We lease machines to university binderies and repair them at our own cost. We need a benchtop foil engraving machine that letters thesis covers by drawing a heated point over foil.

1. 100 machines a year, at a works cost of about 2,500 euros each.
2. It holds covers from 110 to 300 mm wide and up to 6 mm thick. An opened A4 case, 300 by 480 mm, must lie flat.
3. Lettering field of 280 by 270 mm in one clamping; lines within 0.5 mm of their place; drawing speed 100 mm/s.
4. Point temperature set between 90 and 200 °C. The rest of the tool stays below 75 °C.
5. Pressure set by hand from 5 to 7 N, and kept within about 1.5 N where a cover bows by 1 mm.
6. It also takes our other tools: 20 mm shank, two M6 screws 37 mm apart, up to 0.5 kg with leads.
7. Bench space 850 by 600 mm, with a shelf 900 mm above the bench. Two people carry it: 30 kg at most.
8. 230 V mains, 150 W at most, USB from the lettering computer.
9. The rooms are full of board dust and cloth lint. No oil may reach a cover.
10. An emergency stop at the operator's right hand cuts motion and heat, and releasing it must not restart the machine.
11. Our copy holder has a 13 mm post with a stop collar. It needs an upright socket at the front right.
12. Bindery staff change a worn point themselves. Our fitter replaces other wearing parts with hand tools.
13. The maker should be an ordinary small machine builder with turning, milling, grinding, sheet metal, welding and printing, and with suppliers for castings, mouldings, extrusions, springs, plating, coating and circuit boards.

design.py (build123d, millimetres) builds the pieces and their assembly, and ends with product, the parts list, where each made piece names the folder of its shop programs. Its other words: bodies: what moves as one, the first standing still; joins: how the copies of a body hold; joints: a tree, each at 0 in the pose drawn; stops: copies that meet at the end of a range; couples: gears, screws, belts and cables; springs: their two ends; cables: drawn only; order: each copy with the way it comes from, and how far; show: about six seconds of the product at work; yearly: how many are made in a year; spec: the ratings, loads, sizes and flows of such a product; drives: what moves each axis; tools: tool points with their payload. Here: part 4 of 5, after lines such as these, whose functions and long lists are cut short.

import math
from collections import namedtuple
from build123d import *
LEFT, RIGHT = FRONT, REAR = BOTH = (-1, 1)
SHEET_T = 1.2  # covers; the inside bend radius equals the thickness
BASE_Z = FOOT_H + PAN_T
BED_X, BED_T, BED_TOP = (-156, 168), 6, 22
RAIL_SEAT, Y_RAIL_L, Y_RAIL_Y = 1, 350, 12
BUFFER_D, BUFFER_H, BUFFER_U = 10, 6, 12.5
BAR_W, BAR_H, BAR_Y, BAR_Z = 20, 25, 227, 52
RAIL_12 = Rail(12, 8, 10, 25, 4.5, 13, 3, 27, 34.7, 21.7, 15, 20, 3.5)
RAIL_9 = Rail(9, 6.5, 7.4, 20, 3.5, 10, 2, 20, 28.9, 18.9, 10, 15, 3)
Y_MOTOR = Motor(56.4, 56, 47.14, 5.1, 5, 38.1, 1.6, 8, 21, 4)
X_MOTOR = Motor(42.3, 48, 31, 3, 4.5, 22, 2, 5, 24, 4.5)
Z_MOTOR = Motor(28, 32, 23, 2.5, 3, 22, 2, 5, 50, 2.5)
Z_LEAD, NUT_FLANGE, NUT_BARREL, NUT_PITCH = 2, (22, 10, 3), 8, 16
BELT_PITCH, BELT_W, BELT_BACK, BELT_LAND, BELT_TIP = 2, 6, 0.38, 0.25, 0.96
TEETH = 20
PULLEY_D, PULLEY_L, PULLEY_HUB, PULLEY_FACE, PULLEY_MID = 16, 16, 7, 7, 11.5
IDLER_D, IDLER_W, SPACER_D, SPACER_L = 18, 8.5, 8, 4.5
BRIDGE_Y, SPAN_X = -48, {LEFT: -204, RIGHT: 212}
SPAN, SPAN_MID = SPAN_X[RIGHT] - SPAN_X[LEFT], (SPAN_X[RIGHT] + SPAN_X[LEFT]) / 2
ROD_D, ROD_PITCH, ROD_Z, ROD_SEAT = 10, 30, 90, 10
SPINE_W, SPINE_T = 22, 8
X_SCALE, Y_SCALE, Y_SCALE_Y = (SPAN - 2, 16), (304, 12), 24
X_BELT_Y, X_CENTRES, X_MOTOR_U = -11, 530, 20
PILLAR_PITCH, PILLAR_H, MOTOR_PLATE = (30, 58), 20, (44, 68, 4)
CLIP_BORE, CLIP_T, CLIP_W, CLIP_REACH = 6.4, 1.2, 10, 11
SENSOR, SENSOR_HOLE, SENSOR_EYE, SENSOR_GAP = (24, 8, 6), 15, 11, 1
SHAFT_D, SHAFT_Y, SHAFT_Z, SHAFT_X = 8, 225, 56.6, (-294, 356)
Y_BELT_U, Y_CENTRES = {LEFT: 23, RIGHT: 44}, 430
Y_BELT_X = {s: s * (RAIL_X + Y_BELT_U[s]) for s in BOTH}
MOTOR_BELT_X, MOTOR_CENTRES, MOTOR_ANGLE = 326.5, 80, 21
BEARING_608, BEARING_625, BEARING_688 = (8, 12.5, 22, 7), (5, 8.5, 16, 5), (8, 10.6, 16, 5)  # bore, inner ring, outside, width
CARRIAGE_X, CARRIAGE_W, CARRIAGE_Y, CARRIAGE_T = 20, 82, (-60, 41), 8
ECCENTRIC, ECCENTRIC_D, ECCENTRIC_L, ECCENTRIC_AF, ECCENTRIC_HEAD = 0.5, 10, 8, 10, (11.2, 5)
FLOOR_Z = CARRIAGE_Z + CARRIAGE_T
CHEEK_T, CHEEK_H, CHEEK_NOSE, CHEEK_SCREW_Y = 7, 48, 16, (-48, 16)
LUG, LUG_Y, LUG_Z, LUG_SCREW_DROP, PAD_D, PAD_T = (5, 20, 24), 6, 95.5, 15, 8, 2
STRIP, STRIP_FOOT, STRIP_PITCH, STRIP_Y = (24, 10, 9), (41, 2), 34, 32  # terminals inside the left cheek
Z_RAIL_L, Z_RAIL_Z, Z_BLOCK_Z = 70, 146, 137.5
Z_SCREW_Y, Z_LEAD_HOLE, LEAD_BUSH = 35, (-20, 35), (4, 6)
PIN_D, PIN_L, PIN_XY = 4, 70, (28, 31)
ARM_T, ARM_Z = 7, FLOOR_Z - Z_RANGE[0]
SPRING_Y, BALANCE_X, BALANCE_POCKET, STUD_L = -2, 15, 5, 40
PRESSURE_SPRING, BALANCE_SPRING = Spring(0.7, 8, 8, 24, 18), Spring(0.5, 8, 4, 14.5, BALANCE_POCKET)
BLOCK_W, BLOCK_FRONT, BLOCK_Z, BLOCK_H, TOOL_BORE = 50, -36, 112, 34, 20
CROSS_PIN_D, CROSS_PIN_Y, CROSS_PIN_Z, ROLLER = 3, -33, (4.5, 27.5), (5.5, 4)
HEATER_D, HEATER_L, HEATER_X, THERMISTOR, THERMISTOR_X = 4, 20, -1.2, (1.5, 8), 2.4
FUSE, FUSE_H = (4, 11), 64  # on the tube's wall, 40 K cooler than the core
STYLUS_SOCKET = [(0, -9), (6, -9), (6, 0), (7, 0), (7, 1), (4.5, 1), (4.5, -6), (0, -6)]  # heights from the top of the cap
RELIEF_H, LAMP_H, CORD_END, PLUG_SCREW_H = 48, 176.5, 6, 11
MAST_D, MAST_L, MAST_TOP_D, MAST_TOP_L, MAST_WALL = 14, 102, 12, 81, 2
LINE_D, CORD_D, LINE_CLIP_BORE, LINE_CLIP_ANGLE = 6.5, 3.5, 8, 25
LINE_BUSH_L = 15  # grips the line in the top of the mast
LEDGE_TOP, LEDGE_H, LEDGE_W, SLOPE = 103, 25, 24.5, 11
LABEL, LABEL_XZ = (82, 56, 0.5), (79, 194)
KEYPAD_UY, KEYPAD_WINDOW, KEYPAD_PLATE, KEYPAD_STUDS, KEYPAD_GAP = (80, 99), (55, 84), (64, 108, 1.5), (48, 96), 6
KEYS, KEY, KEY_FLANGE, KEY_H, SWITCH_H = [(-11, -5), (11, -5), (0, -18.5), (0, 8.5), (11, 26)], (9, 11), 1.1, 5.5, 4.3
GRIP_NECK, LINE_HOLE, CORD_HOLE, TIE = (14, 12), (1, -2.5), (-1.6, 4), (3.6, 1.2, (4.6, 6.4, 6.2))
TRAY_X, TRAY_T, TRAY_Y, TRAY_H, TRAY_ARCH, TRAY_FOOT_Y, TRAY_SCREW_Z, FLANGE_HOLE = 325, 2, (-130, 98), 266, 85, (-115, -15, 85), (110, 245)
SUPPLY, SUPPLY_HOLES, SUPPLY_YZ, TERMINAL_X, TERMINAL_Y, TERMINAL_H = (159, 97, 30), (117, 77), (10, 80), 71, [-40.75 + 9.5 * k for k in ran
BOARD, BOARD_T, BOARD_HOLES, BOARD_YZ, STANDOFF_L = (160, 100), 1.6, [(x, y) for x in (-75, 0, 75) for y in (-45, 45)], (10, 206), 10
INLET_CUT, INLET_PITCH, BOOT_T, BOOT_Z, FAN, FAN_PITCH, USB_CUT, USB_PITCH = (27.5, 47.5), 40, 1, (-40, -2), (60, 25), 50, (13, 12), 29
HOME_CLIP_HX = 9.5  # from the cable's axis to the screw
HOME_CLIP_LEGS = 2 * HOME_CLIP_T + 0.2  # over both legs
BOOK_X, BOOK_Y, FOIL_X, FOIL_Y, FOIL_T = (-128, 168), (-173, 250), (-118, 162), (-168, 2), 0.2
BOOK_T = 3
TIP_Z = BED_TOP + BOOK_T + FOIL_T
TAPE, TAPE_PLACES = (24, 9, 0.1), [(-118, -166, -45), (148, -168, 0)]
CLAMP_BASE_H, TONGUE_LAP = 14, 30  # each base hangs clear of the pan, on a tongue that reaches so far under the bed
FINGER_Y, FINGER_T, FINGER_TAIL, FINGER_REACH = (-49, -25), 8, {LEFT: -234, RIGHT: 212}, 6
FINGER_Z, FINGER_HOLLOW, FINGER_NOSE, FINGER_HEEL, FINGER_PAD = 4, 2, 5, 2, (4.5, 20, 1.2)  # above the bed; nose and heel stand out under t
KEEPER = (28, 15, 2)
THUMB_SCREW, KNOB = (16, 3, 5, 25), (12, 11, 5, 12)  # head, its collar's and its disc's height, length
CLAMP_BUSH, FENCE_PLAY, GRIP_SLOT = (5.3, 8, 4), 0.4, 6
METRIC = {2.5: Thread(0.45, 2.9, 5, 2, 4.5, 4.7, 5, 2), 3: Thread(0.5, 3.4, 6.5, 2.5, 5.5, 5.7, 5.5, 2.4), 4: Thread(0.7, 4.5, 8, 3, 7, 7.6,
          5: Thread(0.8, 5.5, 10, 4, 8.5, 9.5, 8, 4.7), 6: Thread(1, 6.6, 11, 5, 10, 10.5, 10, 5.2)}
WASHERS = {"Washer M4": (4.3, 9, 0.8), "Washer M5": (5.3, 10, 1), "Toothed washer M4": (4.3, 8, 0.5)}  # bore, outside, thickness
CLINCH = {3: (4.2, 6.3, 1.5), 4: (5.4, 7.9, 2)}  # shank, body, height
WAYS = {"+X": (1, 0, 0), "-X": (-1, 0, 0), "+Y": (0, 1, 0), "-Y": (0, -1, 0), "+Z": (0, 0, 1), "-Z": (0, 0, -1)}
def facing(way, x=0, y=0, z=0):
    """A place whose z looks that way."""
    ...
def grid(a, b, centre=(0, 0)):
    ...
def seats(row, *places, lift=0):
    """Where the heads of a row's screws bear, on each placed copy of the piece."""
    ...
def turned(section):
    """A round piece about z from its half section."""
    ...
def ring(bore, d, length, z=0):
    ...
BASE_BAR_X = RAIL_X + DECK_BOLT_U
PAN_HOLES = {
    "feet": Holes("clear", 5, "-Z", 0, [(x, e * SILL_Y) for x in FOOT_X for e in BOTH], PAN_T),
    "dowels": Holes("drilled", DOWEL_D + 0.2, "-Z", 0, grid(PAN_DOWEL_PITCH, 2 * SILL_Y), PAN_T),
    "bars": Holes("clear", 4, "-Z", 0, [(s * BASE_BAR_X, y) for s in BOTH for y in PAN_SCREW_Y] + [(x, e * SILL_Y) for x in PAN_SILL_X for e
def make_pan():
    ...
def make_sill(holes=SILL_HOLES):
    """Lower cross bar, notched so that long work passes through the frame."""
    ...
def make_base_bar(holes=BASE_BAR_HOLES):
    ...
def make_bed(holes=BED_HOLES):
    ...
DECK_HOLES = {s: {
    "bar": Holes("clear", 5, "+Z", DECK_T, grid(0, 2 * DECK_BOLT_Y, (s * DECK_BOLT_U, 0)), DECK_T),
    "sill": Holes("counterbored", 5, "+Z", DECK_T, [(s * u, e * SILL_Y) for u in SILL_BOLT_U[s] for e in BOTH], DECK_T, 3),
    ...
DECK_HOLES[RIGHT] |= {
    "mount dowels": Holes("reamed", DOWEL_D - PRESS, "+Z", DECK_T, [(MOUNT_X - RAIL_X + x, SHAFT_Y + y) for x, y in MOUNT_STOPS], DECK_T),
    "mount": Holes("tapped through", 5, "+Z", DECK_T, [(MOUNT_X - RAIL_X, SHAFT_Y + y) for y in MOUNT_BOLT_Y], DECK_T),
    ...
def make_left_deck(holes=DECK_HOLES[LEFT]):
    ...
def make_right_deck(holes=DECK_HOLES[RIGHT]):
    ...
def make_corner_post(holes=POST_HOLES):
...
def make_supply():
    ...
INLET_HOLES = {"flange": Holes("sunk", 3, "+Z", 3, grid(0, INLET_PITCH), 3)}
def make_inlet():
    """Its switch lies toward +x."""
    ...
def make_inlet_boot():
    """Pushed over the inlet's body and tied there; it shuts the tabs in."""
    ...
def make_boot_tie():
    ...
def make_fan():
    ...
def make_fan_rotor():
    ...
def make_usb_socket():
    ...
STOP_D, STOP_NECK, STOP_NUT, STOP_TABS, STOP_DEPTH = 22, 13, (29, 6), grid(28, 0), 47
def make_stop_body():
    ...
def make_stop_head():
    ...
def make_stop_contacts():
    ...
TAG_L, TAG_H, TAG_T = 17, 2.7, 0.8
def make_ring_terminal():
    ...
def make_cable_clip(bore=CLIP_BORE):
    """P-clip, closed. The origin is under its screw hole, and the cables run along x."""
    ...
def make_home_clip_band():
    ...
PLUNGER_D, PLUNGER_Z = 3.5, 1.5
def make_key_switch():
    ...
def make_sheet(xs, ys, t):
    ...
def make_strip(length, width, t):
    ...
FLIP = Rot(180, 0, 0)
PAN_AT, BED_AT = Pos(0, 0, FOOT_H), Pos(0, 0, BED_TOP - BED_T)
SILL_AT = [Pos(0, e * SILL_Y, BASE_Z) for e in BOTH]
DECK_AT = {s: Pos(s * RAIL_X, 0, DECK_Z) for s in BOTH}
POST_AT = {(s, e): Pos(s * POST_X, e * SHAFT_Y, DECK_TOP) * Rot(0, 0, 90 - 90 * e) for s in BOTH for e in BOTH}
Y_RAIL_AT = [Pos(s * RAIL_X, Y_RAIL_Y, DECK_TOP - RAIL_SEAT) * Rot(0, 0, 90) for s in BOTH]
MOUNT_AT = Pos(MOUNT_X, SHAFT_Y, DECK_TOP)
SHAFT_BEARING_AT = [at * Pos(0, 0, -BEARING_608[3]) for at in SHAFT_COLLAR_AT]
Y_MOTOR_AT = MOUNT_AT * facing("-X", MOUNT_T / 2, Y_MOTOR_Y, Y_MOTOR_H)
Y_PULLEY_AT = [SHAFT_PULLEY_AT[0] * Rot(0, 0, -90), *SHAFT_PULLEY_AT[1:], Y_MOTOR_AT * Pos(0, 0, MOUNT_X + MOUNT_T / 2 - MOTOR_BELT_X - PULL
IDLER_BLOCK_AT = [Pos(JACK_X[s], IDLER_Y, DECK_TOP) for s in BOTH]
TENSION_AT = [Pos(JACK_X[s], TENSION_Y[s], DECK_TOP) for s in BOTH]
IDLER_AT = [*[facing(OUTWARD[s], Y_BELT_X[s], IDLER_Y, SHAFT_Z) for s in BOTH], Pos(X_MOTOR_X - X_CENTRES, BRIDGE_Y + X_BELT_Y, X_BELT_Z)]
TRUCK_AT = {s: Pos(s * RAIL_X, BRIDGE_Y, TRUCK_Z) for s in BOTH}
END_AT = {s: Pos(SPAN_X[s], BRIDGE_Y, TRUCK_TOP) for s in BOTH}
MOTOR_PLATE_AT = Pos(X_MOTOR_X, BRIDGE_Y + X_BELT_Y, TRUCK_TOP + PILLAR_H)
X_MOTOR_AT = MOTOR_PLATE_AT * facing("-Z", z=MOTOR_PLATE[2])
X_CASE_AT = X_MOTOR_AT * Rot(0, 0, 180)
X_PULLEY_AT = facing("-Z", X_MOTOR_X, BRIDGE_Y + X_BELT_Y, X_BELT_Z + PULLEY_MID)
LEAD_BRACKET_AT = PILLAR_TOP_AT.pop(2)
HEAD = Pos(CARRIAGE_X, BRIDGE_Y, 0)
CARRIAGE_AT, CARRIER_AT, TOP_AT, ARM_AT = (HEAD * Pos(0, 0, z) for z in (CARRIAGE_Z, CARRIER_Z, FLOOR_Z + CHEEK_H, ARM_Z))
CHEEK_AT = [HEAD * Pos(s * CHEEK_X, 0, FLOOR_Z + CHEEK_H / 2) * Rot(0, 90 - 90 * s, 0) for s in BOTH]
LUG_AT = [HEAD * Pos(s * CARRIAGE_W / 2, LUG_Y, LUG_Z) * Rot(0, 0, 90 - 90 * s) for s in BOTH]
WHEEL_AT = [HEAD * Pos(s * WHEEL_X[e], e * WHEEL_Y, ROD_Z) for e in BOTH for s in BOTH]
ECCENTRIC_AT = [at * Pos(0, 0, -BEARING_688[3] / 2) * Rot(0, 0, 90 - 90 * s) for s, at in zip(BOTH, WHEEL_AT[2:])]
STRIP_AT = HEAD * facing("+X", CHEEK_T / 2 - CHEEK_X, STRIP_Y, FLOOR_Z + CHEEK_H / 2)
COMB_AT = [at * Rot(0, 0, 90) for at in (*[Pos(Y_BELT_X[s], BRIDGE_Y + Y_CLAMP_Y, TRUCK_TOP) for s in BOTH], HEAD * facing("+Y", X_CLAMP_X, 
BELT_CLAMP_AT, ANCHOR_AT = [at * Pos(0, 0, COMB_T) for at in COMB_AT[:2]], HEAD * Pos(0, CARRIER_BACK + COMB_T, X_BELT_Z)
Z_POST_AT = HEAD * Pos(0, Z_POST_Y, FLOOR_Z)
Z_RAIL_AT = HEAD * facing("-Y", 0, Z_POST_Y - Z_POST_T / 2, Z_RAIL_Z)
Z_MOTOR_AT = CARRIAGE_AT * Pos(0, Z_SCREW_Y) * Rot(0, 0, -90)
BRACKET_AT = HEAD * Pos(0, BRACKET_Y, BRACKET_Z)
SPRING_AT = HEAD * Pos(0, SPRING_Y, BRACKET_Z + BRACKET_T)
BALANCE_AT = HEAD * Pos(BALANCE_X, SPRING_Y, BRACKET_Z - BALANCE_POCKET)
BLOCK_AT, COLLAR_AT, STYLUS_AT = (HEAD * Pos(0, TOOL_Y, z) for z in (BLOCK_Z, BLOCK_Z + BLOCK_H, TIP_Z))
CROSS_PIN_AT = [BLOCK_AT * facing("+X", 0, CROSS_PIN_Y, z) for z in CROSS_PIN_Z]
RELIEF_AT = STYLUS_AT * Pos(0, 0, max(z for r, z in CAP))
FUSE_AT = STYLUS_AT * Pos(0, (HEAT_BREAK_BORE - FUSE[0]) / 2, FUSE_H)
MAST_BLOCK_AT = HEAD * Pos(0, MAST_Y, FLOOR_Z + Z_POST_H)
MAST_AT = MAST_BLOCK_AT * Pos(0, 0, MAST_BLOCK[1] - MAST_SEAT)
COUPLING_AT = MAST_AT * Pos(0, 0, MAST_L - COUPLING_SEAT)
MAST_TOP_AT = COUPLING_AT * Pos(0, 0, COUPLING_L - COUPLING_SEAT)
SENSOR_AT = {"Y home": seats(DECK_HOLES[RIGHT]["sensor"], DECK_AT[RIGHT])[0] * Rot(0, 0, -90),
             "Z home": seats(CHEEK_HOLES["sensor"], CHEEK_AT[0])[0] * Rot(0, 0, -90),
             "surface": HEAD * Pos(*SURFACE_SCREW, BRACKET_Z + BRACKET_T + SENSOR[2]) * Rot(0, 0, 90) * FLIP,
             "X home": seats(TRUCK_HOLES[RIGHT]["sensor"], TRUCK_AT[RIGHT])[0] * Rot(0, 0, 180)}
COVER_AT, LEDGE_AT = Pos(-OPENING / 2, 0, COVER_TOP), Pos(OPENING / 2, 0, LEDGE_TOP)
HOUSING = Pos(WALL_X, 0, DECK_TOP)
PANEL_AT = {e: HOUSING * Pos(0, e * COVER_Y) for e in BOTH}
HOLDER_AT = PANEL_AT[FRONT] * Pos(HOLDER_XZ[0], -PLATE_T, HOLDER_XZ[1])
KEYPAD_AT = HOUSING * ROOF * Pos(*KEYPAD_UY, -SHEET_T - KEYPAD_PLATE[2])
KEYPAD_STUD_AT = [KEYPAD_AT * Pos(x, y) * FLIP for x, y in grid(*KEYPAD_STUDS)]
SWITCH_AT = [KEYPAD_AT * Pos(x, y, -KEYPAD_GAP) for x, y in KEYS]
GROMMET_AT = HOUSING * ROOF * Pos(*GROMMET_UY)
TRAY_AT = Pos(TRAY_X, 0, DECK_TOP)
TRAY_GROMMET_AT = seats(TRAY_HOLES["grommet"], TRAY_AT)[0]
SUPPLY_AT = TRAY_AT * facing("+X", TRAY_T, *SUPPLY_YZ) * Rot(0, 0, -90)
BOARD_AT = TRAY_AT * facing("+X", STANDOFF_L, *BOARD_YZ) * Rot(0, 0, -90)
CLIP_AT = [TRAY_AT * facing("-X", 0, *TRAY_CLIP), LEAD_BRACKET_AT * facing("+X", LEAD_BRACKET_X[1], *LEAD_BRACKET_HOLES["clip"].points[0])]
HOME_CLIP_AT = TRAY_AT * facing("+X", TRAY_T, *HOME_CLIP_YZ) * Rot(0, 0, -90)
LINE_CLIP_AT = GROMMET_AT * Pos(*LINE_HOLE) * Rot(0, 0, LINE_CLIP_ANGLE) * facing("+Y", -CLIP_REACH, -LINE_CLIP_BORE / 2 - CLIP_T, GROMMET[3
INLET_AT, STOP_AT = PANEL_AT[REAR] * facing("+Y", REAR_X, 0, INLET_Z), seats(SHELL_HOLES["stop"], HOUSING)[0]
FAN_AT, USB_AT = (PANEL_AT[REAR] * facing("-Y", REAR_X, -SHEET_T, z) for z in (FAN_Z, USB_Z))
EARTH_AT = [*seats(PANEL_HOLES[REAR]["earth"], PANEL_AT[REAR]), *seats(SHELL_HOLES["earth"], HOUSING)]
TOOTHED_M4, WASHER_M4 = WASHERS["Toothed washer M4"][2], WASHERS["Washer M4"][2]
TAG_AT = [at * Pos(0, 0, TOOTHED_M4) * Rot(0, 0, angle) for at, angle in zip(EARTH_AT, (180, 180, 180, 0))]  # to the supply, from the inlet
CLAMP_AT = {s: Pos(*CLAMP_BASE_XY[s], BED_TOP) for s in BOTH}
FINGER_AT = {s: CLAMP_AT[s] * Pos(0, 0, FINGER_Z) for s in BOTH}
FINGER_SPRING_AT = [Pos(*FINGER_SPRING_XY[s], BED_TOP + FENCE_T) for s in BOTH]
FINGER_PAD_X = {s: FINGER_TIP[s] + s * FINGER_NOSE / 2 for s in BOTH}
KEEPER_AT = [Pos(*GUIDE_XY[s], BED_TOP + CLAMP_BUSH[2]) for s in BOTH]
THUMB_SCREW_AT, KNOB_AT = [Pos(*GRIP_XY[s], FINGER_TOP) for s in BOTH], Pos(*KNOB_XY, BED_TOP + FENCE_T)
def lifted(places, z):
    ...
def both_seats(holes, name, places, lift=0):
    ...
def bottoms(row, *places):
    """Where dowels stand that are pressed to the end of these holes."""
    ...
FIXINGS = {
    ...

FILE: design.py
    "Z rail": ("Cap screw M3x10", seats(Z_POST_HOLES["rail"], Z_POST_AT, lift=RAIL_9.h - RAIL_9.sink)),
    "Z motor": ("Cap screw M2.5x8", seats(CARRIAGE_HOLES["motor"], CARRIAGE_AT)),
    "lead nut": ("Cap screw M2.5x8", seats(ARM_HOLES["flange"], ARM_AT, lift=NUT_FLANGE[2])),
    "bracket": ("Sunk screw M3x5", seats(BRACKET_HOLES["rail"], BRACKET_AT)),
    "surface": ("Button screw M3x10", [SENSOR_AT["surface"] * FLIP]),
    "surface target": ("Button screw M4x6", seats(ARM_HOLES["surface target"], ARM_AT)),
    "Z home": ("Button screw M3x10", lifted([SENSOR_AT["Z home"]], SENSOR[2])),
    "Z target": ("Cap screw M3x6", seats(ARM_HOLES["home target"], ARM_AT)),
    "terminal strip": ("Button screw M3x6", seats(CHEEK_HOLES["terminals"], CHEEK_AT[0], lift=STRIP_FOOT[1])),
    "cheeks": ("Sunk screw M3x16", seats(CARRIAGE_HOLES["cheeks"], CARRIAGE_AT)),
    "carrier": ("Cap screw M3x35", seats(CARRIER_HOLES["screws"], CARRIER_AT)),
    "lugs": ("Sunk screw M3x10", seats(LUG_HOLES["screw"], *LUG_AT)),
    "top plate": ("Sunk screw M3x10", seats(TOP_HOLES["cheeks"], TOP_AT)),
    "carriage cover": ("Button screw M3x6", seats(CHEEK_HOLES["rear"], *CHEEK_AT, lift=SHEET_T)),
    "block dowels": ("Dowel 3x8", bottoms(BLOCK_HOLES["dowels"], BLOCK_AT)),
    "tool block": ("Cap screw M3x35", seats(BLOCK_HOLES["bracket"], BLOCK_AT)),
    "collar": ("Bright cap screw M6x12", seats(COLLAR_HOLES["ears"], COLLAR_AT)),
    "stylus": ("Set screw M3x4", seats(COLLAR_HOLES["set"], COLLAR_AT, lift=-0.02)),
    "mast block": ("Cap screw M3x16", seats(MAST_BLOCK_HOLES["post"], MAST_BLOCK_AT)),
    "mast": ("Set screw M4x12", seats(MAST_BLOCK_HOLES["set"], MAST_BLOCK_AT)),
    "lips": ("Button screw M4x10", seats(LIP_HOLES["lip"], COVER_AT) + seats(LEDGE_HOLES["skirt"], LEDGE_AT)),
    "cover washer": ("Washer M4", seats(LIP_HOLES["end"], COVER_AT)),
    "cover end": ("Bright cap screw M4x8", seats(LIP_HOLES["end"], COVER_AT, lift=WASHER_M4)),
    "wall": ("Bright cap screw M4x8", seats(PANEL_HOLES[FRONT]["wall"], PANEL_AT[FRONT], lift=WASHER_M4) + seats(PANEL_HOLES[REAR]["wall"], PANEL_AT[REAR], lift=TOOTHED_M4)),
    "front wall washers": ("Washer M4", seats(PANEL_HOLES[FRONT]["wall"], PANEL_AT[FRONT])),
    "rear wall washers": ("Toothed washer M4", seats(PANEL_HOLES[REAR]["wall"], PANEL_AT[REAR])),
    "wall nuts": ("Clinch nut M4", [at for e in BOTH for at in seats(WALL_HOLES[e], HOUSING)]),
    "panel foot": ("Button screw M4x8", seats(PANEL_HOLES[FRONT]["foot"], PANEL_AT[FRONT], lift=TOOTHED_M4)),
    "foot washers": ("Toothed washer M4", seats(PANEL_HOLES[FRONT]["foot"], PANEL_AT[FRONT])),
    "plate foot": ("Sunk screw M3x10", seats(PLATE_HOLES[REAR]["deck"], PANEL_AT[REAR])),
    "plates": ("Bright button screw M3x6", both_seats(PLATE_HOLES, "panel", PANEL_AT)),
    "front plate nuts": ("Clinch nut M3", seats(PANEL_HOLES[FRONT]["plate"], PANEL_AT[FRONT])),
    "rear plate nuts": ("Clinch nut M3", seats(PANEL_HOLES[REAR]["plate"], PANEL_AT[REAR]) + seats(PANEL_HOLES[REAR]["inlet"], PANEL_AT[REAR])),
    "front shell nuts": ("Clinch nut M4", seats(PANEL_HOLES[FRONT]["shell"], PANEL_AT[FRONT])),
    "rear shell nuts": ("Clinch nut M4", seats(PANEL_HOLES[REAR]["shell"], PANEL_AT[REAR])),
    "shell": ("Button screw M4x6", seats(SHELL_HOLES["panels"], HOUSING)),

    "holed block": ("Cap screw M3x16", seats(HOLDER_HOLES["screws"], HOLDER_AT)),
    "line clip": ("Bright button screw M4x8", [LINE_CLIP_AT * FLIP]),
    "line clip nut": ("Nut M4", lifted([LINE_CLIP_AT], 2 * CLIP_T)),
    "keypad": ("Nut M3", lifted(KEYPAD_STUD_AT, KEYPAD_GAP + BOARD_T)),
    "tray foot": ("Button screw M4x10", seats(TRAY_HOLES["foot"], TRAY_AT)),
    "tray nuts": ("Clinch nut M4", seats(TRAY_HOLES["panel"], TRAY_AT) + seats(TRAY_HOLES["clip"], TRAY_AT) + seats(TRAY_HOLES["home clip"], TRAY_AT)),
    "tray clip": ("Button screw M4x8", lifted(CLIP_AT[:1], 2 * CLIP_T)),
    "home clip washer": ("Washer M4", lifted([HOME_CLIP_AT], HOME_CLIP_LEGS)),
    "home clip": ("Button screw M4x8", lifted([HOME_CLIP_AT], HOME_CLIP_LEGS + WASHER_M4)),
    "terminal cover nuts": ("Clinch nut M3", seats(TRAY_HOLES["cover"], TRAY_AT)),
    "terminal cover": ("Button screw M3x6", seats(GUARD_HOLES["ears"], SUPPLY_AT)),
    "tray": ("Button screw M4x6", seats(PANEL_HOLES[REAR]["tray"], PANEL_AT[REAR])),
    "supply": ("Button screw M3x4", seats(TRAY_HOLES["supply"], TRAY_AT)),  # the supply's maker allows 2 mm of screw in its case
    "board": ("Button screw M3x6", seats(TRAY_HOLES["board"], TRAY_AT, lift=STANDOFF_L - TRAY_T + BOARD_T)),
    "inlet": ("Sunk screw M3x6", seats(INLET_HOLES["flange"], INLET_AT)),
    "usb": ("Button screw M3x6", seats(PANEL_HOLES[REAR]["usb"], PANEL_AT[REAR])),
    "fan": ("Button screw M4x30", seats(PANEL_HOLES[REAR]["fan"], PANEL_AT[REAR])),
    "fan nuts": ("Nut M4", [FAN_AT * Pos(x, y, FAN[1]) for x, y in grid(FAN_PITCH, FAN_PITCH)]),
    **{f"{sheet} earth {joint}": (piece, lifted(tags, z)) for sheet, tags in (("panel", TAG_AT[:3]), ("shell", TAG_AT[3:]))
       for joint, piece, z in (("bond", "Toothed washer M4", -TOOTHED_M4), ("lock", "Toothed washer M4", TAG_T), ("nut", "Nut M4", TAG_T + TOOTHED_M4))},
    "left finger pin": ("Dowel 3x24", bottoms(FINGER_HOLES[LEFT]["pin"], FINGER_AT[LEFT])),
    "right finger pin": ("Dowel 3x24", bottoms(FINGER_HOLES[RIGHT]["pin"], FINGER_AT[RIGHT])),
    "keepers": ("Button screw M5x16", lifted(KEEPER_AT, KEEPER[2])),
}


def fitted(name):
    """All copies of one standard screw, nut, washer or dowel."""
    *words, size = name.lower().split()
    sizes = [float(n) for n in size.removeprefix("m").split("x")]
    if words[-1] == "screw":
        part = make_screw(words[-2], *sizes)
    else:
        part = ring(*WASHERS[name]) if name in WASHERS else {"nut": make_nut, "clinch": make_clinch_nut, "dowel": make_pin}[words[0]](*sizes)
    return [at * part for piece, places in FIXINGS.values() if piece == name for at in places]


def copies(part, places):
    return [at * part for at in places]


if __name__ == "__main__":
    assembly = Compound(children=[
        PAN_AT * make_pan(),  # Pan-1
        *copies(make_sill(), SILL_AT),  # Sill
        *copies(make_base_bar(), [Pos(s * BASE_BAR_X, 0, BASE_Z) for s in BOTH]),  # Base bar
        *copies(make_foot(), [at * FLIP for at in seats(PAN_HOLES["feet"], PAN_AT)]),  # Foot
        BED_AT * make_bed(),  # Bed-1
        DECK_AT[LEFT] * make_left_deck(),  # Left deck-1
        DECK_AT[RIGHT] * make_right_deck(),  # Right deck-1
        *copies(make_corner_post(), [at for corner, at in POST_AT.items() if corner != (LEFT, REAR)]),  # Corner post
        POST_AT[LEFT, REAR] * make_bearing_post(),  # Bearing post-1
        Pos(0, -BAR_Y, BAR_Z) * make_front_bar(),  # Front bar-1
        Pos(0, BAR_Y, BAR_Z) * make_rear_bar(),  # Rear bar-1
        *copies(make_rail(RAIL_12, Y_RAIL_L), Y_RAIL_AT),  # Y rail
        *copies(make_rail_carriage(RAIL_12), [at * Pos(BRIDGE_Y - Y_RAIL_Y, 0) for at in Y_RAIL_AT]),  # Y rail carriage
        *copies(ring(4.2, BUFFER_D, BUFFER_H), both_seats(DECK_HOLES, "buffers", DECK_AT)),  # Y buffer
        MOUNT_AT * make_motor_mount(),  # Motor mount-1
        SHAFT_AT * make_cross_shaft(),  # Cross shaft-1
        *copies(make_outer_ring(*BEARING_608), SHAFT_BEARING_AT),  # Shaft bearing outer ring
        *copies(make_inner_ring(*BEARING_608), SHAFT_BEARING_AT),  # Shaft bearing inner ring
        *copies(make_shaft_collar(), SHAFT_COLLAR_AT),  # Shaft collar
        *copies(make_pulley(SHAFT_D), Y_PULLEY_AT),  # Y pulley
        Y_MOTOR_AT * make_motor(Y_MOTOR),  # Y motor-1
        Y_MOTOR_AT * make_motor_shaft(Y_MOTOR),  # Y motor shaft-1
        facing("+X", MOTOR_BELT_X, SHAFT_Y, SHAFT_Z) * Rot(0, 0, 90 - MOTOR_ANGLE) * make_belt(MOTOR_CENTRES),  # Motor belt-1
        *copies(make_belt(Y_CENTRES), [facing("+X", Y_BELT_X[s], SHAFT_Y, SHAFT_Z) * Rot(0, 0, 90) for s in BOTH]),  # Y belt
        *copies(make_idler_block(), IDLER_BLOCK_AT),  # Idler block
        *copies(make_tension_block(), TENSION_AT),  # Tension block
        *copies(make_idler(), IDLER_AT),  # Idler
        *copies(ring(5, SPACER_D, IDLER_W, -IDLER_W / 2), IDLER_AT),  # Idler bearing
        *copies(make_spacer(), lifted(IDLER_AT, -IDLER_W / 2 - SPACER_L) + lifted(WHEEL_AT[:2], BEARING_625[3] / 2)),  # Spacer
        *copies(make_belt_clamp(), BELT_CLAMP_AT),  # Belt clamp
        *copies(make_belt_comb(), COMB_AT),  # Belt comb
        TRUCK_AT[LEFT] * make_left_truck(),  # Left truck-1
        TRUCK_AT[RIGHT] * make_right_truck(),  # Right truck-1
        END_AT[LEFT] * make_left_end_block(),  # Left end block-1
        END_AT[RIGHT] * make_right_end_block(),  # Right end block-1
        *copies(make_pin(ROD_D, SPAN + 2 * ROD_SEAT - 0.4), [facing("+X", SPAN_X[LEFT] - ROD_SEAT + 0.2, BRIDGE_Y + e * ROD_PITCH / 2, ROD_Z) for e in BOTH]),  # Guide rod
        Pos(SPAN_MID, BRIDGE_Y, ROD_Z) * make_spine(),  # Spine-1
        Pos(SPAN_MID, BRIDGE_Y, ROD_Z + SPINE_T / 2) * make_x_scale(),  # X scale-1
        *copies(ring(4.3, 8, PILLAR_H), seats(TRUCK_HOLES[RIGHT]["pillars"], TRUCK_AT[RIGHT])),  # Pillar
        MOTOR_PLATE_AT * make_motor_plate(),  # Motor plate-1
        LEAD_BRACKET_AT * make_lead_bracket(),  # Lead bracket-1
        X_CASE_AT * make_motor(X_MOTOR),  # X motor-1
        X_MOTOR_AT * make_motor_shaft(X_MOTOR),  # X motor shaft-1
        X_PULLEY_AT * make_pulley(X_MOTOR.shaft),  # X pulley-1
        IDLER_AT[2] * make_belt(X_CENTRES),  # X belt-1
        CARRIAGE_AT * make_carriage_base(),  # Carriage base-1
        *copies(make_cheek(), CHEEK_AT),  # Cheek
        TOP_AT * make_top_plate(),  # Top plate-1
        HEAD * facing("+Y", 0, CARRIAGE_Y[1], FLOOR_Z + CHEEK_H / 2) * make_carriage_cover(),  # Carriage cover-1
        *copies(make_side_lug(), LUG_AT),  # Side lug
        *copies(turned([(0, 0), (0, -PAD_T), (3.35, -PAD_T), (PAD_D / 2, 0)]), [at * facing("-X", LUG[0], 0, PAD_D / 2) for at in LUG_AT]),  # X buffer
        CARRIER_AT * make_belt_carrier(),  # Belt carrier-1
        ANCHOR_AT * make_belt_anchor(),  # Belt anchor-1
        *copies(make_wheel(), WHEEL_AT),  # Wheel
        *copies(make_outer_ring(*BEARING_625), lifted(WHEEL_AT[:2], -BEARING_625[3] / 2)),  # Wheel bearing outer ring
        *copies(make_inner_ring(*BEARING_625), lifted(WHEEL_AT[:2], -BEARING_625[3] / 2)),  # Wheel bearing inner ring
        *copies(make_eccentric_bush(), ECCENTRIC_AT),  # Eccentric bush
        *copies(make_outer_ring(*BEARING_688), ECCENTRIC_AT),  # Eccentric bearing outer ring
        *copies(make_inner_ring(*BEARING_688), ECCENTRIC_AT),  # Eccentric bearing inner ring
        *copies(make_eccentric_spacer(), [at * Pos(-ECCENTRIC, 0, BEARING_688[3]) for at in ECCENTRIC_AT]),  # Eccentric spacer
        Z_POST_AT * make_z_post(),  # Z post-1
        Z_RAIL_AT * make_rail(RAIL_9, Z_RAIL_L),  # Z rail-1
        Z_RAIL_AT * Pos(Z_BLOCK_Z - Z_RAIL_Z, 0) * make_rail_carriage(RAIL_9),  # Z rail carriage-1
        Z_MOTOR_AT * make_motor(Z_MOTOR),  # Z motor-1
        Z_MOTOR_AT * make_motor_shaft(Z_MOTOR, flat=False),  # Lead screw-1
        ARM_AT * Pos(0, Z_SCREW_Y, ARM_T) * make_lead_nut(),  # Lead nut-1
        CARRIAGE_AT * Pos(*PIN_XY) * make_pin(PIN_D, PIN_L),  # Guide pin-1
        CARRIAGE_AT * Pos(*Z_LEAD_HOLE) * ring(LEAD_BUSH[0], LEAD_BUSH[1] + 0.2, CARRIAGE_T),  # Lead bush-1
        ARM_AT * make_lift_arm(),  # Lift arm-1
        ARM_AT * Pos(*PIN_XY) * make_lift_bush(),  # Lift bush-1
        ARM_AT * Pos(0, SPRING_Y, STUD_L + 1) * make_pin(4, STUD_L, -STUD_L),  # Spring post-1
        SPRING_AT * make_pressure_spring(),  # Pressure spring-1
        BALANCE_AT * make_balance_spring(),  # Balance spring-1
        SPRING_AT * Pos(0, 0, PRESSURE_SPRING.fitted) * make_adjuster(),  # Adjuster-1
        BRACKET_AT * make_float_bracket(),  # Float bracket-1
        *copies(make_sensor(), [SENSOR_AT[name] for name in ("Y home", "Z home", "surface")]),  # Face sensor
        SENSOR_AT["X home"] * make_sensor(),  # End sensor-1
        STRIP_AT * make_terminal_strip(),  # Terminal strip-1
        BLOCK_AT * make_tool_block(),  # Tool block-1
        *copies(make_pin(CROSS_PIN_D, BLOCK_W), lifted(CROSS_PIN_AT, -BLOCK_W / 2)),  # Cross pin
        *copies(make_pin_sleeve(), CROSS_PIN_AT),  # Pin sleeve
        COLLAR_AT * make_collar(),  # Collar-1
        STYLUS_AT * make_stylus_tip(),  # Stylus tip-1
        STYLUS_AT * make_stylus_core(),  # Stylus core-1
        STYLUS_AT * make_nose_cone(),  # Nose cone-1
        STYLUS_AT * make_nose(),  # Nose-1
        STYLUS_AT * make_heat_break(),  # Heat break-1
        STYLUS_AT * make_barrel(),  # Barrel-1
        STYLUS_AT * make_lamp_ring(),  # Lamp ring-1
        STYLUS_AT * make_stylus_cap(),  # Stylus cap-1
        RELIEF_AT * turned(STYLUS_SOCKET),  # Stylus socket-1
        RELIEF_AT * make_strain_relief(),  # Strain relief-1
        RELIEF_AT * PLUG_SCREW_AT * turned(PLUG_SCREW),  # Plug screw-1
        STYLUS_AT * Pos(HEATER_X, 0, CORE_TOP - HEATER_L) * make_pin(HEATER_D - 0.04, HEATER_L),  # Heater-1
        STYLUS_AT * Pos(THERMISTOR_X, 0, CORE_TOP - THERMISTOR[1]) * make_pin(*THERMISTOR),  # Thermistor-1
        FUSE_AT * make_pin(*FUSE),  # Thermal fuse-1
        STYLUS_AT * facing("-Y", 0, -4, LAMP_H) * make_pin(3, 3.3),  # Heat lamp-1
        MAST_BLOCK_AT * make_mast_block(),  # Mast block-1
        MAST_AT * make_mast(),  # Mast-1
        COUPLING_AT * make_mast_coupling(),  # Mast coupling-1
        MAST_TOP_AT * make_mast_top(),  # Mast top-1
        MAST_TOP_AT * ring(LINE_D, MAST_TOP_D - 2 * MAST_WALL + 0.2, LINE_BUSH_L, MAST_TOP_L - LINE_BUSH_L),  # Line bush-1
        COVER_AT * make_left_cover(),  # Left cover-1
        LEDGE_AT * make_ledge(),  # Ledge-1
        LEDGE_AT * Rot(0, -SLOPE, 0) * Pos(BEND + Y_SCALE[1] / 2, Y_SCALE_Y) * Rot(0, 0, -90) * make_y_scale(),  # Y scale-1
        HOUSING * make_inner_wall(),  # Inner wall-1
        PANEL_AT[FRONT] * make_front_panel(),  # Front panel-1
        PANEL_AT[REAR] * make_rear_panel(),  # Rear panel-1
        HOUSING * make_shell(),  # Shell-1
        PANEL_AT[FRONT] * make_front_plate(),  # Front plate-1
        PANEL_AT[REAR] * make_rear_plate(),  # Rear plate-1
        HOLDER_AT * make_holed_block(),  # Holed block-1
        PANEL_AT[FRONT] * facing("-Y", LABEL_XZ[0], 0, LABEL_XZ[1]) * make_name_plate(),  # Name plate-1
        KEYPAD_AT * make_keypad_plate(),  # Keypad plate-1
        *copies(make_key(), lifted(SWITCH_AT, SWITCH_H)),  # Key
        *copies(make_key_switch(), SWITCH_AT),  # Key switch
        *copies(make_pin(PLUNGER_D, SWITCH_H - PLUNGER_Z, PLUNGER_Z), SWITCH_AT),  # Key plunger
        KEYPAD_AT * Pos(0, 0, -KEYPAD_GAP - BOARD_T) * make_keypad_board(),  # Keypad board-1
        *copies(make_pin(3, 15), lifted(KEYPAD_STUD_AT, -SHEET_T - KEYPAD_PLATE[2])),  # Keypad stud
        *copies(ring(3.2, 6, KEYPAD_GAP), KEYPAD_STUD_AT),  # Keypad spacer
        GROMMET_AT * make_cord_grommet(),  # Roof grommet-1
        GROMMET_AT * Pos(0, 0, 2 - GRIP_NECK[1]) * make_cable_tie(GRIP_NECK[0] - 0.6),  # Cable tie-1
        TRAY_AT * make_tray(),  # Tray-1
        TRAY_GROMMET_AT * make_grommet(TRAY_T),  # Tray grommet-1
        *copies(make_cable_clip(), CLIP_AT),  # Cable clip
        HOME_CLIP_AT * Pos(-HOME_CLIP_HX, 0) * make_home_clip_band(),  # Sensor lead clip-1
        LINE_CLIP_AT * make_cable_clip(LINE_CLIP_BORE),  # Line clip-1
        *copies(ring(3, CLINCH[3][0], STANDOFF_L), seats(TRAY_HOLES["board"], TRAY_AT, lift=-TRAY_T)),  # Standoff
        BOARD_AT * make_main_board(),  # Main board-1
        SUPPLY_AT * make_supply(),  # Power supply-1
        SUPPLY_AT * make_terminal_cover(),  # Terminal cover-1
        INLET_AT * make_inlet(),  # Mains inlet-1
        INLET_AT * make_inlet_boot(),  # Inlet boot-1
        INLET_AT * Pos(0, 0, BOOT_Z[0] / 2) * make_boot_tie(),  # Boot tie-1
        FAN_AT * make_fan(),  # Fan-1
        FAN_AT * make_fan_rotor(),  # Fan rotor-1
        USB_AT * make_usb_socket(),  # USB socket-1
        STOP_AT * make_stop_body(),  # Stop button-1
        STOP_AT * make_stop_head(),  # Stop button head-1
        STOP_AT * ring(STOP_D, *STOP_NUT, -SHEET_T - STOP_NUT[1]),  # Stop button nut-1
        STOP_AT * make_stop_contacts(),  # Stop button contacts-1
        *copies(make_pin(4, 12), lifted(EARTH_AT, -SHEET_T)),  # Earth stud
        *copies(make_ring_terminal(), TAG_AT),  # Earth terminal
        CLAMP_AT[LEFT] * Pos(0, 0, -CLAMP_BASE_H) * make_left_clamp_base(),  # Left clamp base-1
        CLAMP_AT[RIGHT] * Pos(0, 0, -CLAMP_BASE_H) * make_right_clamp_base(),  # Right clamp base-1
        CLAMP_AT[LEFT] * make_left_fence(),  # Left fence-1
        CLAMP_AT[RIGHT] * make_right_fence(),  # Right fence-1
        *copies(make_pivot_post(), [Pos(*PIVOT_XY[s], BED_TOP) for s in BOTH]),  # Pivot post

        *copies(make_finger_spring(), FINGER_SPRING_AT),  # Finger spring
        FINGER_AT[LEFT] * make_left_finger(),  # Left finger-1
        FINGER_AT[RIGHT] * make_right_finger(),  # Right finger-1
        *copies(make_strip(*FINGER_PAD), [Pos(FINGER_PAD_X[s], sum(FINGER_Y) / 2, BED_TOP + FINGER_Z) * FLIP for s in BOTH]),  # Finger pad
        *copies(make_keeper(), KEEPER_AT),  # Keeper
        *copies(ring(*CLAMP_BUSH), [at * FLIP for at in KEEPER_AT]),  # Keeper bush
        *copies(make_thumb_screw(*THUMB_SCREW), THUMB_SCREW_AT),  # Thumb screw
        KNOB_AT * make_thumb_screw(*KNOB),  # Fence knob-1
        Pos(0, 0, BED_TOP) * make_sheet(BOOK_X, BOOK_Y, BOOK_T),  # Book cover-1
        Pos(0, 0, BED_TOP + BOOK_T) * make_sheet(FOIL_X, FOIL_Y, FOIL_T),  # Foil-1
        *copies(make_strip(*TAPE), [Pos(x, y, TIP_Z) * Rot(0, 0, angle) for x, y, angle in TAPE_PLACES]),  # Tape
        *fitted("Bright button screw M3x6"),  # Bright button screw M3x6
        *fitted("Bright button screw M4x8"),  # Bright button screw M4x8
        *fitted("Bright cap screw M4x8"),  # Bright cap screw M4x8
        *fitted("Bright cap screw M5x20"),  # Bright cap screw M5x20
        *fitted("Bright cap screw M6x12"),  # Bright cap screw M6x12
        *fitted("Button screw M3x10"),  # Button screw M3x10
        *fitted("Button screw M3x12"),  # Button screw M3x12
        *fitted("Button screw M3x4"),  # Button screw M3x4
        *fitted("Button screw M3x6"),  # Button screw M3x6
        *fitted("Button screw M4x10"),  # Button screw M4x10
        *fitted("Button screw M4x12"),  # Button screw M4x12
        *fitted("Button screw M4x30"),  # Button screw M4x30
        *fitted("Button screw M4x6"),  # Button screw M4x6
        *fitted("Button screw M4x8"),  # Button screw M4x8
        *fitted("Button screw M5x16"),  # Button screw M5x16
        *fitted("Button screw M5x25"),  # Button screw M5x25
        *fitted("Cap screw M2.5x8"),  # Cap screw M2.5x8
        *fitted("Cap screw M3x10"),  # Cap screw M3x10
        *fitted("Cap screw M3x16"),  # Cap screw M3x16
        *fitted("Cap screw M3x35"),  # Cap screw M3x35
        *fitted("Cap screw M3x6"),  # Cap screw M3x6
        *fitted("Cap screw M3x8"),  # Cap screw M3x8
        *fitted("Cap screw M4x12"),  # Cap screw M4x12
        *fitted("Cap screw M4x20"),  # Cap screw M4x20
        *fitted("Cap screw M4x25"),  # Cap screw M4x25
        *fitted("Cap screw M4x30"),  # Cap screw M4x30
        *fitted("Cap screw M4x35"),  # Cap screw M4x35
        *fitted("Cap screw M4x8"),  # Cap screw M4x8
        *fitted("Cap screw M5x16"),  # Cap screw M5x16
        *fitted("Cap screw M5x25"),  # Cap screw M5x25
        *fitted("Cap screw M5x35"),  # Cap screw M5x35
        *fitted("Cap screw M5x6"),  # Cap screw M5x6
        *fitted("Clinch nut M3"),  # Clinch nut M3
        *fitted("Clinch nut M4"),  # Clinch nut M4
        *fitted("Dowel 3x24"),  # Dowel 3x24
        *fitted("Dowel 3x8"),  # Dowel 3x8
        *fitted("Dowel 4x12"),  # Dowel 4x12
        *fitted("Nut M3"),  # Nut M3
        *fitted("Nut M4"),  # Nut M4
        *fitted("Nut M5"),  # Nut M5
        *fitted("Set screw M3x4"),  # Set screw M3x4
        *fitted("Set screw M4x12"),  # Set screw M4x12
        *fitted("Set screw M4x5"),  # Set screw M4x5
        *fitted("Sunk screw M3x10"),  # Sunk screw M3x10
        *fitted("Sunk screw M3x16"),  # Sunk screw M3x16
        *fitted("Sunk screw M3x5"),  # Sunk screw M3x5
        *fitted("Sunk screw M3x6"),  # Sunk screw M3x6
        *fitted("Sunk screw M4x12"),  # Sunk screw M4x12
        *fitted("Sunk screw M4x16"),  # Sunk screw M4x16
        *fitted("Toothed washer M4"),  # Toothed washer M4
        *fitted("Washer M4"),  # Washer M4
        *fitted("Washer M5"),  # Washer M5
    ])


# ---------------------------------------------------------------- product

def point(at, x=0, y=0, z=0):
    return [round(v, 3) for v in (at * Pos(x, y, z)).position]


def heading(at, x=0, y=0, z=1):
    return [round(v, 6) for v in (at * Pos(x, y, z)).position - at.position]


def direction(way):
    return WAYS[way] if isinstance(way, str) else way


def named(piece, *numbers):
    return [f"{piece}-{n}" for n in numbers]


def fixings(*joints):
    """The names of the standard parts of these joints."""
    count, names = {}, {}
    for joint, (piece, places) in FIXINGS.items():
        first = count.get(piece, 0)
        count[piece] = first + len(places)
        names[joint] = named(piece, *range(first + 1, count[piece] + 1))
    return [name for joint in joints for name in names[joint]]


def standard(name):
    *words, size = name.split()
    kind = " ".join(words).lower().removeprefix("bright ")
    if kind == "toothed washer":
        return bought(f"toothed lock washer DIN 6798 A for {size}", "spring steel", "zinc steel", 0.2)
    code = {"cap screw": "ISO4762", "button screw": "ISO7380", "sunk screw": "ISO10642", "set screw": "ISO4026", "nut": "ISO4032", "washer": "ISO7089", "clinch nut": "CLINCH", "dowel": "ISO2338"}[kind]
    return {"bought": f"{code} {size}", "finish": "blackened steel" if "screw" in kind and words[0] != "Bright" else "stainless steel"}


def made(material, finish, *names):
    return {name: {"folder": name.lower().replace(" ", "_"), "material": material, "finish": finish} for name in names}


def bought(what, material, finish, grams, threads=(), **more):
    return {"bought": what, "material": material, "finish": finish, "grams": grams, **({"threads": list(threads)} if threads else {}), **more}


def thread(d, start, end, points=((0, 0),), male=False, pitch=None):
    return [{"male": male, "d": d, "pitch": pitch or METRIC[d].pitch, "from": [x, y, start], "to": [x, y, end]} for x, y in points]


def motor_threads(motor):
    return thread(motor.hole, 0, -motor.deep, grid(motor.pitch, motor.pitch))


def carriage_threads(rail):
    return thread(3, rail.top, rail.top - rail.deep, grid(rail.along, rail.across))


def belt(centres, finish):
    length = 2 * centres + TEETH * BELT_PITCH
    return bought(f"timing belt GT2, 6 wide, {length} long", "rubber", finish, round(length * 0.0075, 1), flexible=True)


ALUMINIUM, SHEET_ALUMINIUM, STAINLESS = "aluminium 6061-T6", "aluminium 5052-H32", "stainless steel 303"
BLACK, ANODISED = "#1b1b1f paint", "#19191b anodised"
Y_MOTOR_NAME, X_MOTOR_NAME = "stepper motor NEMA 23 x 56 with socket, 1.2 N m, 2.8 A", "stepper motor NEMA 17 x 48 with socket, 0.55 N m, 2 A"
Z_MOTOR_NAME = "lead screw stepper motor NEMA 11 x 32, 0.06 N m, 0.67 A, Tr5 x 2, 50 long, with nut"
Y_RAIL_NAME, Z_RAIL_NAME = "profile rail and carriage MGN12C, 350 long", "profile rail and carriage MGN9C, 70 long"
IDLER_NAME, FAN_NAME, STOP_NAME = "idler pulley GT2, 20 teeth, on ball bearings, bore 5", "axial fan 60 x 25, 24 V 2 W", "emergency stop button 22 mm, 30 mm head, twist release, 1 NC, 24 V 6 A"
SWITCH_NAME = "tactile switch 6 x 6 x 4.3, surface mount, spring return 1.6 N"
PLUG_NAME = "latching circular plug with bend guard and M12 x 1.5 socket, 4 poles, 3 A"
STYLUS_THREADS = {"Stylus tip": thread(4, 21, 28, male=True), "Stylus core": thread(4, CORE_FOOT, 30) + thread(10, 56, CORE_TOP, male=True, pitch=1), "Heat break": thread(10, 54, 62, pitch=1),
                  "Nose cone": thread(16, 46, 51, male=True, pitch=1), "Nose": thread(16, 44, 52, pitch=1) + thread(17, 97, 89, pitch=1),
                  "Barrel": thread(17, 90, 97, male=True, pitch=1) + thread(15, 187, 180, male=True, pitch=1),
                  "Stylus cap": thread(15, 179, 189, pitch=1) + thread(12, 213, 204, pitch=1.5)}

PIECES = {
    **made(ALUMINIUM, ANODISED, "Sill", "Base bar", "Bed", "Left deck", "Right deck", "Corner post", "Bearing post", "Front bar", "Rear bar", "Motor mount", "Idler block", "Tension block",
           "Belt clamp", "Left truck", "Right truck", "Left end block", "Right end block", "Motor plate", "Carriage base", "Cheek", "Top plate", "Side lug", "Belt carrier", "Z post", "Lift arm",
           "Tool block", "Mast block", "Mast", "Mast coupling", "Mast top", "Holed block", "Left clamp base", "Right clamp base", "Left finger", "Right finger"),
    **made(ALUMINIUM, "aluminium", "Spine", "Stylus core", "Left fence", "Right fence", "Keeper"),
    **made(SHEET_ALUMINIUM, BLACK, "Pan"),
    **made(SHEET_ALUMINIUM, "aluminium", "Tray", "Name plate", "Lead bracket"),
    **made(SHEET_ALUMINIUM, "dark grey anodised aluminium", "X scale", "Y scale"),
    **made(SHEET_ALUMINIUM, "#bdb69c paint", "Keypad plate"),
    **made("steel DC01", BLACK, "Left cover", "Ledge", "Inner wall", "Front panel", "Rear panel", "Shell", "Front plate", "Rear plate", "Carriage cover"),
    **made("mild steel S235", "blackened steel", "Float bracket", "Belt anchor"),
    **made(STAINLESS, "stainless steel", "Shaft collar", "Spacer", "Eccentric bush", "Eccentric spacer", "Pin sleeve", "Collar", "Nose cone", "Heat break", "Barrel", "Stylus cap", "Pivot post"),
    **made("stainless steel 304", "stainless steel", "Belt comb"),
    **made("hardened shaft steel", "ground steel", "Cross shaft"),
    **made("brass C360", "brass", "Nose", "Adjuster"),
    **made("brass C360", "nickel", "Stylus tip"),
    **made("spring steel", "steel", "Pressure spring", "Balance spring", "Finger spring"),
    **made("acetal (POM)", "black plastic", "Wheel", "Lift bush"),
    **made("ABS V0", "grey plastic", "Terminal cover"),
    **made("acrylic", "#ff1e50 plastic", "Lamp ring"),
    **made("PA12", "#26262b plastic", "Key"),
    **made("FR4", "green", "Main board", "Keypad board"),
    **{piece: standard(piece) for piece, places in FIXINGS.values()},
    "Foot": bought("rubber foot 16 x 4 with M5 x 10 stud", "rubber", "black rubber", 5, thread(5, 0, 10, male=True)),
    "Y rail": bought(Y_RAIL_NAME, "bearing steel", "ground steel", 228),
    "Y rail carriage": bought(Y_RAIL_NAME, "bearing steel", "ground steel", 34, carriage_threads(RAIL_12)),
    "Z rail": bought(Z_RAIL_NAME, "bearing steel", "ground steel", 27),
    "Z rail carriage": bought(Z_RAIL_NAME, "bearing steel", "ground steel", 16, carriage_threads(RAIL_9)),
    "Y buffer": bought("rubber buffer 10 x 6 with steel sleeve for M4", "rubber", "black rubber", 0.8),
    "X buffer": {"bought": "FOOT 8x2"},
    "Shaft bearing outer ring": {"bought": "BEARING 608"},
    "Shaft bearing inner ring": {"bought": "BEARING 608"},
    "Wheel bearing outer ring": {"bought": "BEARING 625"},
    "Wheel bearing inner ring": {"bought": "BEARING 625"},
    "Eccentric bearing outer ring": {"bought": "BEARING 688"},
    "Eccentric bearing inner ring": {"bought": "BEARING 688"},
    "Y pulley": bought("timing pulley GT2, 20 teeth, bore 8", "aluminium 6061", "aluminium", 4.7),
    "X pulley": bought("timing pulley GT2, 20 teeth, bore 5", "aluminium 6061", "aluminium", 6),
    "Idler": bought(IDLER_NAME, "aluminium 6061", "aluminium", 3),
    "Idler bearing": bought(IDLER_NAME, "bearing steel", "ground steel", 2),
    "Y motor": bought(Y_MOTOR_NAME, "laminated steel", "black paint", 670),
    "Y motor shaft": bought(Y_MOTOR_NAME, STAINLESS, "ground steel", 30),
    "X motor": bought(X_MOTOR_NAME, "laminated steel", "black paint", 360, motor_threads(X_MOTOR)),
    "X motor shaft": bought(X_MOTOR_NAME, STAINLESS, "ground steel", 10),
    "Z motor": bought(Z_MOTOR_NAME, "laminated steel", "black paint", 105, motor_threads(Z_MOTOR)),
    "Lead screw": bought(Z_MOTOR_NAME, STAINLESS, "stainless steel", 11, thread(Z_MOTOR.shaft, 3, Z_MOTOR.shaft_l, male=True, pitch=Z_LEAD)),
    "Lead nut": bought(Z_MOTOR_NAME, "acetal (POM)", "white plastic", 1.2, thread(Z_MOTOR.shaft, NUT_FLANGE[2], -ARM_T, pitch=Z_LEAD)),
    "Motor belt": belt(MOTOR_CENTRES, "black rubber"),
    "Y belt": belt(Y_CENTRES, "#5f7f46 rubber"),
    "X belt": belt(X_CENTRES, "#5f7f46 rubber"),
    "Guide rod": bought("hardened and ground shaft 10 h6 x 435.6", "bearing steel", "chrome", 268),
    "Pillar": bought("aluminium spacer 8 x 4.3 x 20", "aluminium", "aluminium", 2),
    "Keeper bush": bought("steel spacer 8 x 5.3 x 4", "steel", "zinc steel", 0.9),
    "Guide pin": bought("hardened and ground shaft 4 h6 x 70", "bearing steel", "ground steel", 6.9),
    "Cross pin": bought("hardened and ground shaft 3 h6 x 50", "bearing steel", "ground steel", 2.8),
    "Spring post": {"bought": "ROD M4x40"},
    **{f"{side} sensor": bought(f"inductive proximity sensor, flat 24 x 8 x 6, {side.lower()} sensing, NPN, 24 V 10 mA, 2.5 mm range", "pbt", "dark grey plastic", 4) for side in ("Face", "End")},
    "Stylus socket": bought(PLUG_NAME, "pbt", "black plastic", 3, thread(12, 0, STYLUS_SOCKET[0][1], male=True, pitch=1.5)),
    "Strain relief": bought(PLUG_NAME, "pa6", "black plastic", 7),
    "Plug screw": bought(PLUG_NAME, STAINLESS, "stainless steel", 0.2),
    "Terminal strip": bought("push-in terminal block, 8 ways, 2.5 pitch, 4 A, with screw flanges", "pa66", "grey plastic", 4),
    "Heater": bought("cartridge heater 4 x 20, 24 V 20 W", "stainless steel 304", "stainless steel", 1.5),
    "Thermistor": bought("NTC thermistor 100 k, glass, 1.5 x 8", "glass", "brown", 0.1),
    "Thermal fuse": bought("thermal fuse 216 C, holding 190 C, 2 A, insulated, 4 x 11", "ceramic", "white", 0.6),
    "Heat lamp": bought("red LED with resistor, 24 V 0.2 W, 3 mm flat", "epoxy", "red plastic", 0.1),
    "Key switch": bought(SWITCH_NAME, "pbt", "black plastic", 0.15),
    "Key plunger": bought(SWITCH_NAME, "pbt", "black plastic", 0.04),
    "Keypad stud": {"bought": "STUD M3x15", "finish": BLACK},
    "Earth stud": {"bought": "STUD M4x12"},
    "Standoff": {"bought": "STANDOFF M3x10"},
    "Keypad spacer": bought("round spacer M3 x 6, bore 3.2, outside 6, nylon", "pa6", "white plastic", 0.15),
    "Roof grommet": bought("slit rubber sleeve grommet for a 16 mm hole and two cables, 6.5 and 3.5", "rubber", "black rubber", 2.5),
    "Cable tie": bought("nylon tie, 3.6 wide, with its tail cut off", "pa66", "black plastic", 0.4),
    "Tray grommet": bought("rubber grommet 16 x 12 for a 2 mm panel", "rubber", "black rubber", 1.3),
    "Line bush": bought("rubber cable sleeve, bore 6.5, 15 long", "rubber", "black rubber", 0.4),
    "Lead bush": bought("rubber cable sleeve, bore 4, 8 long", "rubber", "black rubber", 0.2),
    "Cable clip": bought("nylon P-clip 6.4 mm, 10 wide, M4, black", "pa6", "black plastic", 0.65),
    "Sensor lead clip": bought("nylon P-clip 3 mm, 10 wide, M4, black", "pa6", "black plastic", 0.5, flexible=True),
    "Line clip": bought("black nylon loop clamp for an 8 mm sleeve, band 10 x 1.2, M4 hole 11 from its middle", "pa6", "black plastic", 0.75),
    "Power supply": bought("enclosed power supply 230 V to 24 V 150 W, 6.5 A", "aluminium", "aluminium", 480, thread(3, 0, 4, grid(*SUPPLY_HOLES))),
    "Mains inlet": bought("IEC C14 inlet with two-pole switch and T 3.15 A fuse, 250 V", "pa6", "black plastic", 25),
    "Inlet boot": bought("insulating boot for a switched IEC C14 inlet", "rubber", "black rubber", 8),
    "Boot tie": bought("nylon tie, 3.6 wide, 200 long, with its tail cut off", "pa66", "black plastic", 0.9),
    "Fan": bought(FAN_NAME, "pbt", "black plastic", 38),
    "Fan rotor": bought(FAN_NAME, "pbt", "dark grey plastic", 26),
    "USB socket": bought("USB B panel socket with lead", "pvc", "black plastic", 12, thread(3, 0, 7, grid(0, USB_PITCH))),
    "Stop button": bought(STOP_NAME, "pa6", "yellow plastic", 14, thread(STOP_D, -0.5, -STOP_NECK, male=True, pitch=1.5)),
    "Stop button head": bought(STOP_NAME, "pa6", "red plastic", 9),
    "Stop button nut": bought(STOP_NAME, "pa6", "grey plastic", 4, thread(STOP_D, -SHEET_T, -SHEET_T - STOP_NUT[1], pitch=1.5)),
    "Stop button contacts": bought(STOP_NAME, "pa6", "grey plastic", 17),
    "Earth terminal": bought("crimp ring terminal M4, 1 mm2", "copper", "tin", 0.7),
    "Finger pad": bought("self-adhesive rubber strip, 1.2 thick", "rubber", "black rubber", 0.2),
    "Thumb screw": bought("knurled thumb screw M5 x 25, head 16", STAINLESS, "stainless steel", 13, thread(5, 0, -THUMB_SCREW[3], male=True)),
    "Fence knob": bought("knurled thumb screw M5 x 12 with tall red head 12", "steel", "#a3161c plastic", 5, thread(5, 0, -KNOB[3], male=True)),
    "Book cover": bought("cloth-covered book board, 3 thick", "card", "#5a1622 paint", 300, prop=True),
    "Foil": bought("gold transfer foil", "PET", "gold", 2, prop=True),
    "Tape": bought("masking tape", "paper", "#e6dfc8 paint", 0.02, prop=True),
}
for piece, threads in STYLUS_THREADS.items():
    PIECES[piece]["threads"] = threads
for piece, bore in (("Y pulley", SHAFT_D), ("X pulley", X_MOTOR.shaft)):
    PIECES[piece]["threads"] = [{"male": False, "d": 3, "pitch": 0.5, "from": [x * PULLEY_D / 2, y * PULLEY_D / 2, PULLEY_HUB / 2], "to": [x * bore / 2, y * bore / 2, PULLEY_HUB / 2]}
                                for x, y in ((1, 0), (0, 1))]

STYLUS = ["Stylus tip-1", "Stylus core-1", "Heat break-1", "Nose cone-1", "Nose-1", "Barrel-1", "Lamp ring-1", "Stylus cap-1", "Stylus socket-1", "Strain relief-1", "Plug screw-1",
          "Heater-1", "Thermistor-1", "Thermal fuse-1", "Heat lamp-1"]
WHEELS = (1, 2, 3, 4)
INNER_RING, OUTER_RING = (dict(zip(WHEELS, named(f"Wheel bearing {which} ring", 1, 2) + named(f"Eccentric bearing {which} ring", 1, 2))) for which in ("inner", "outer"))
IDLERS = ("left idler", "right idler", "X idler")
KEY_NAMES = ("left key", "right key", "front key", "rear key", "start key")
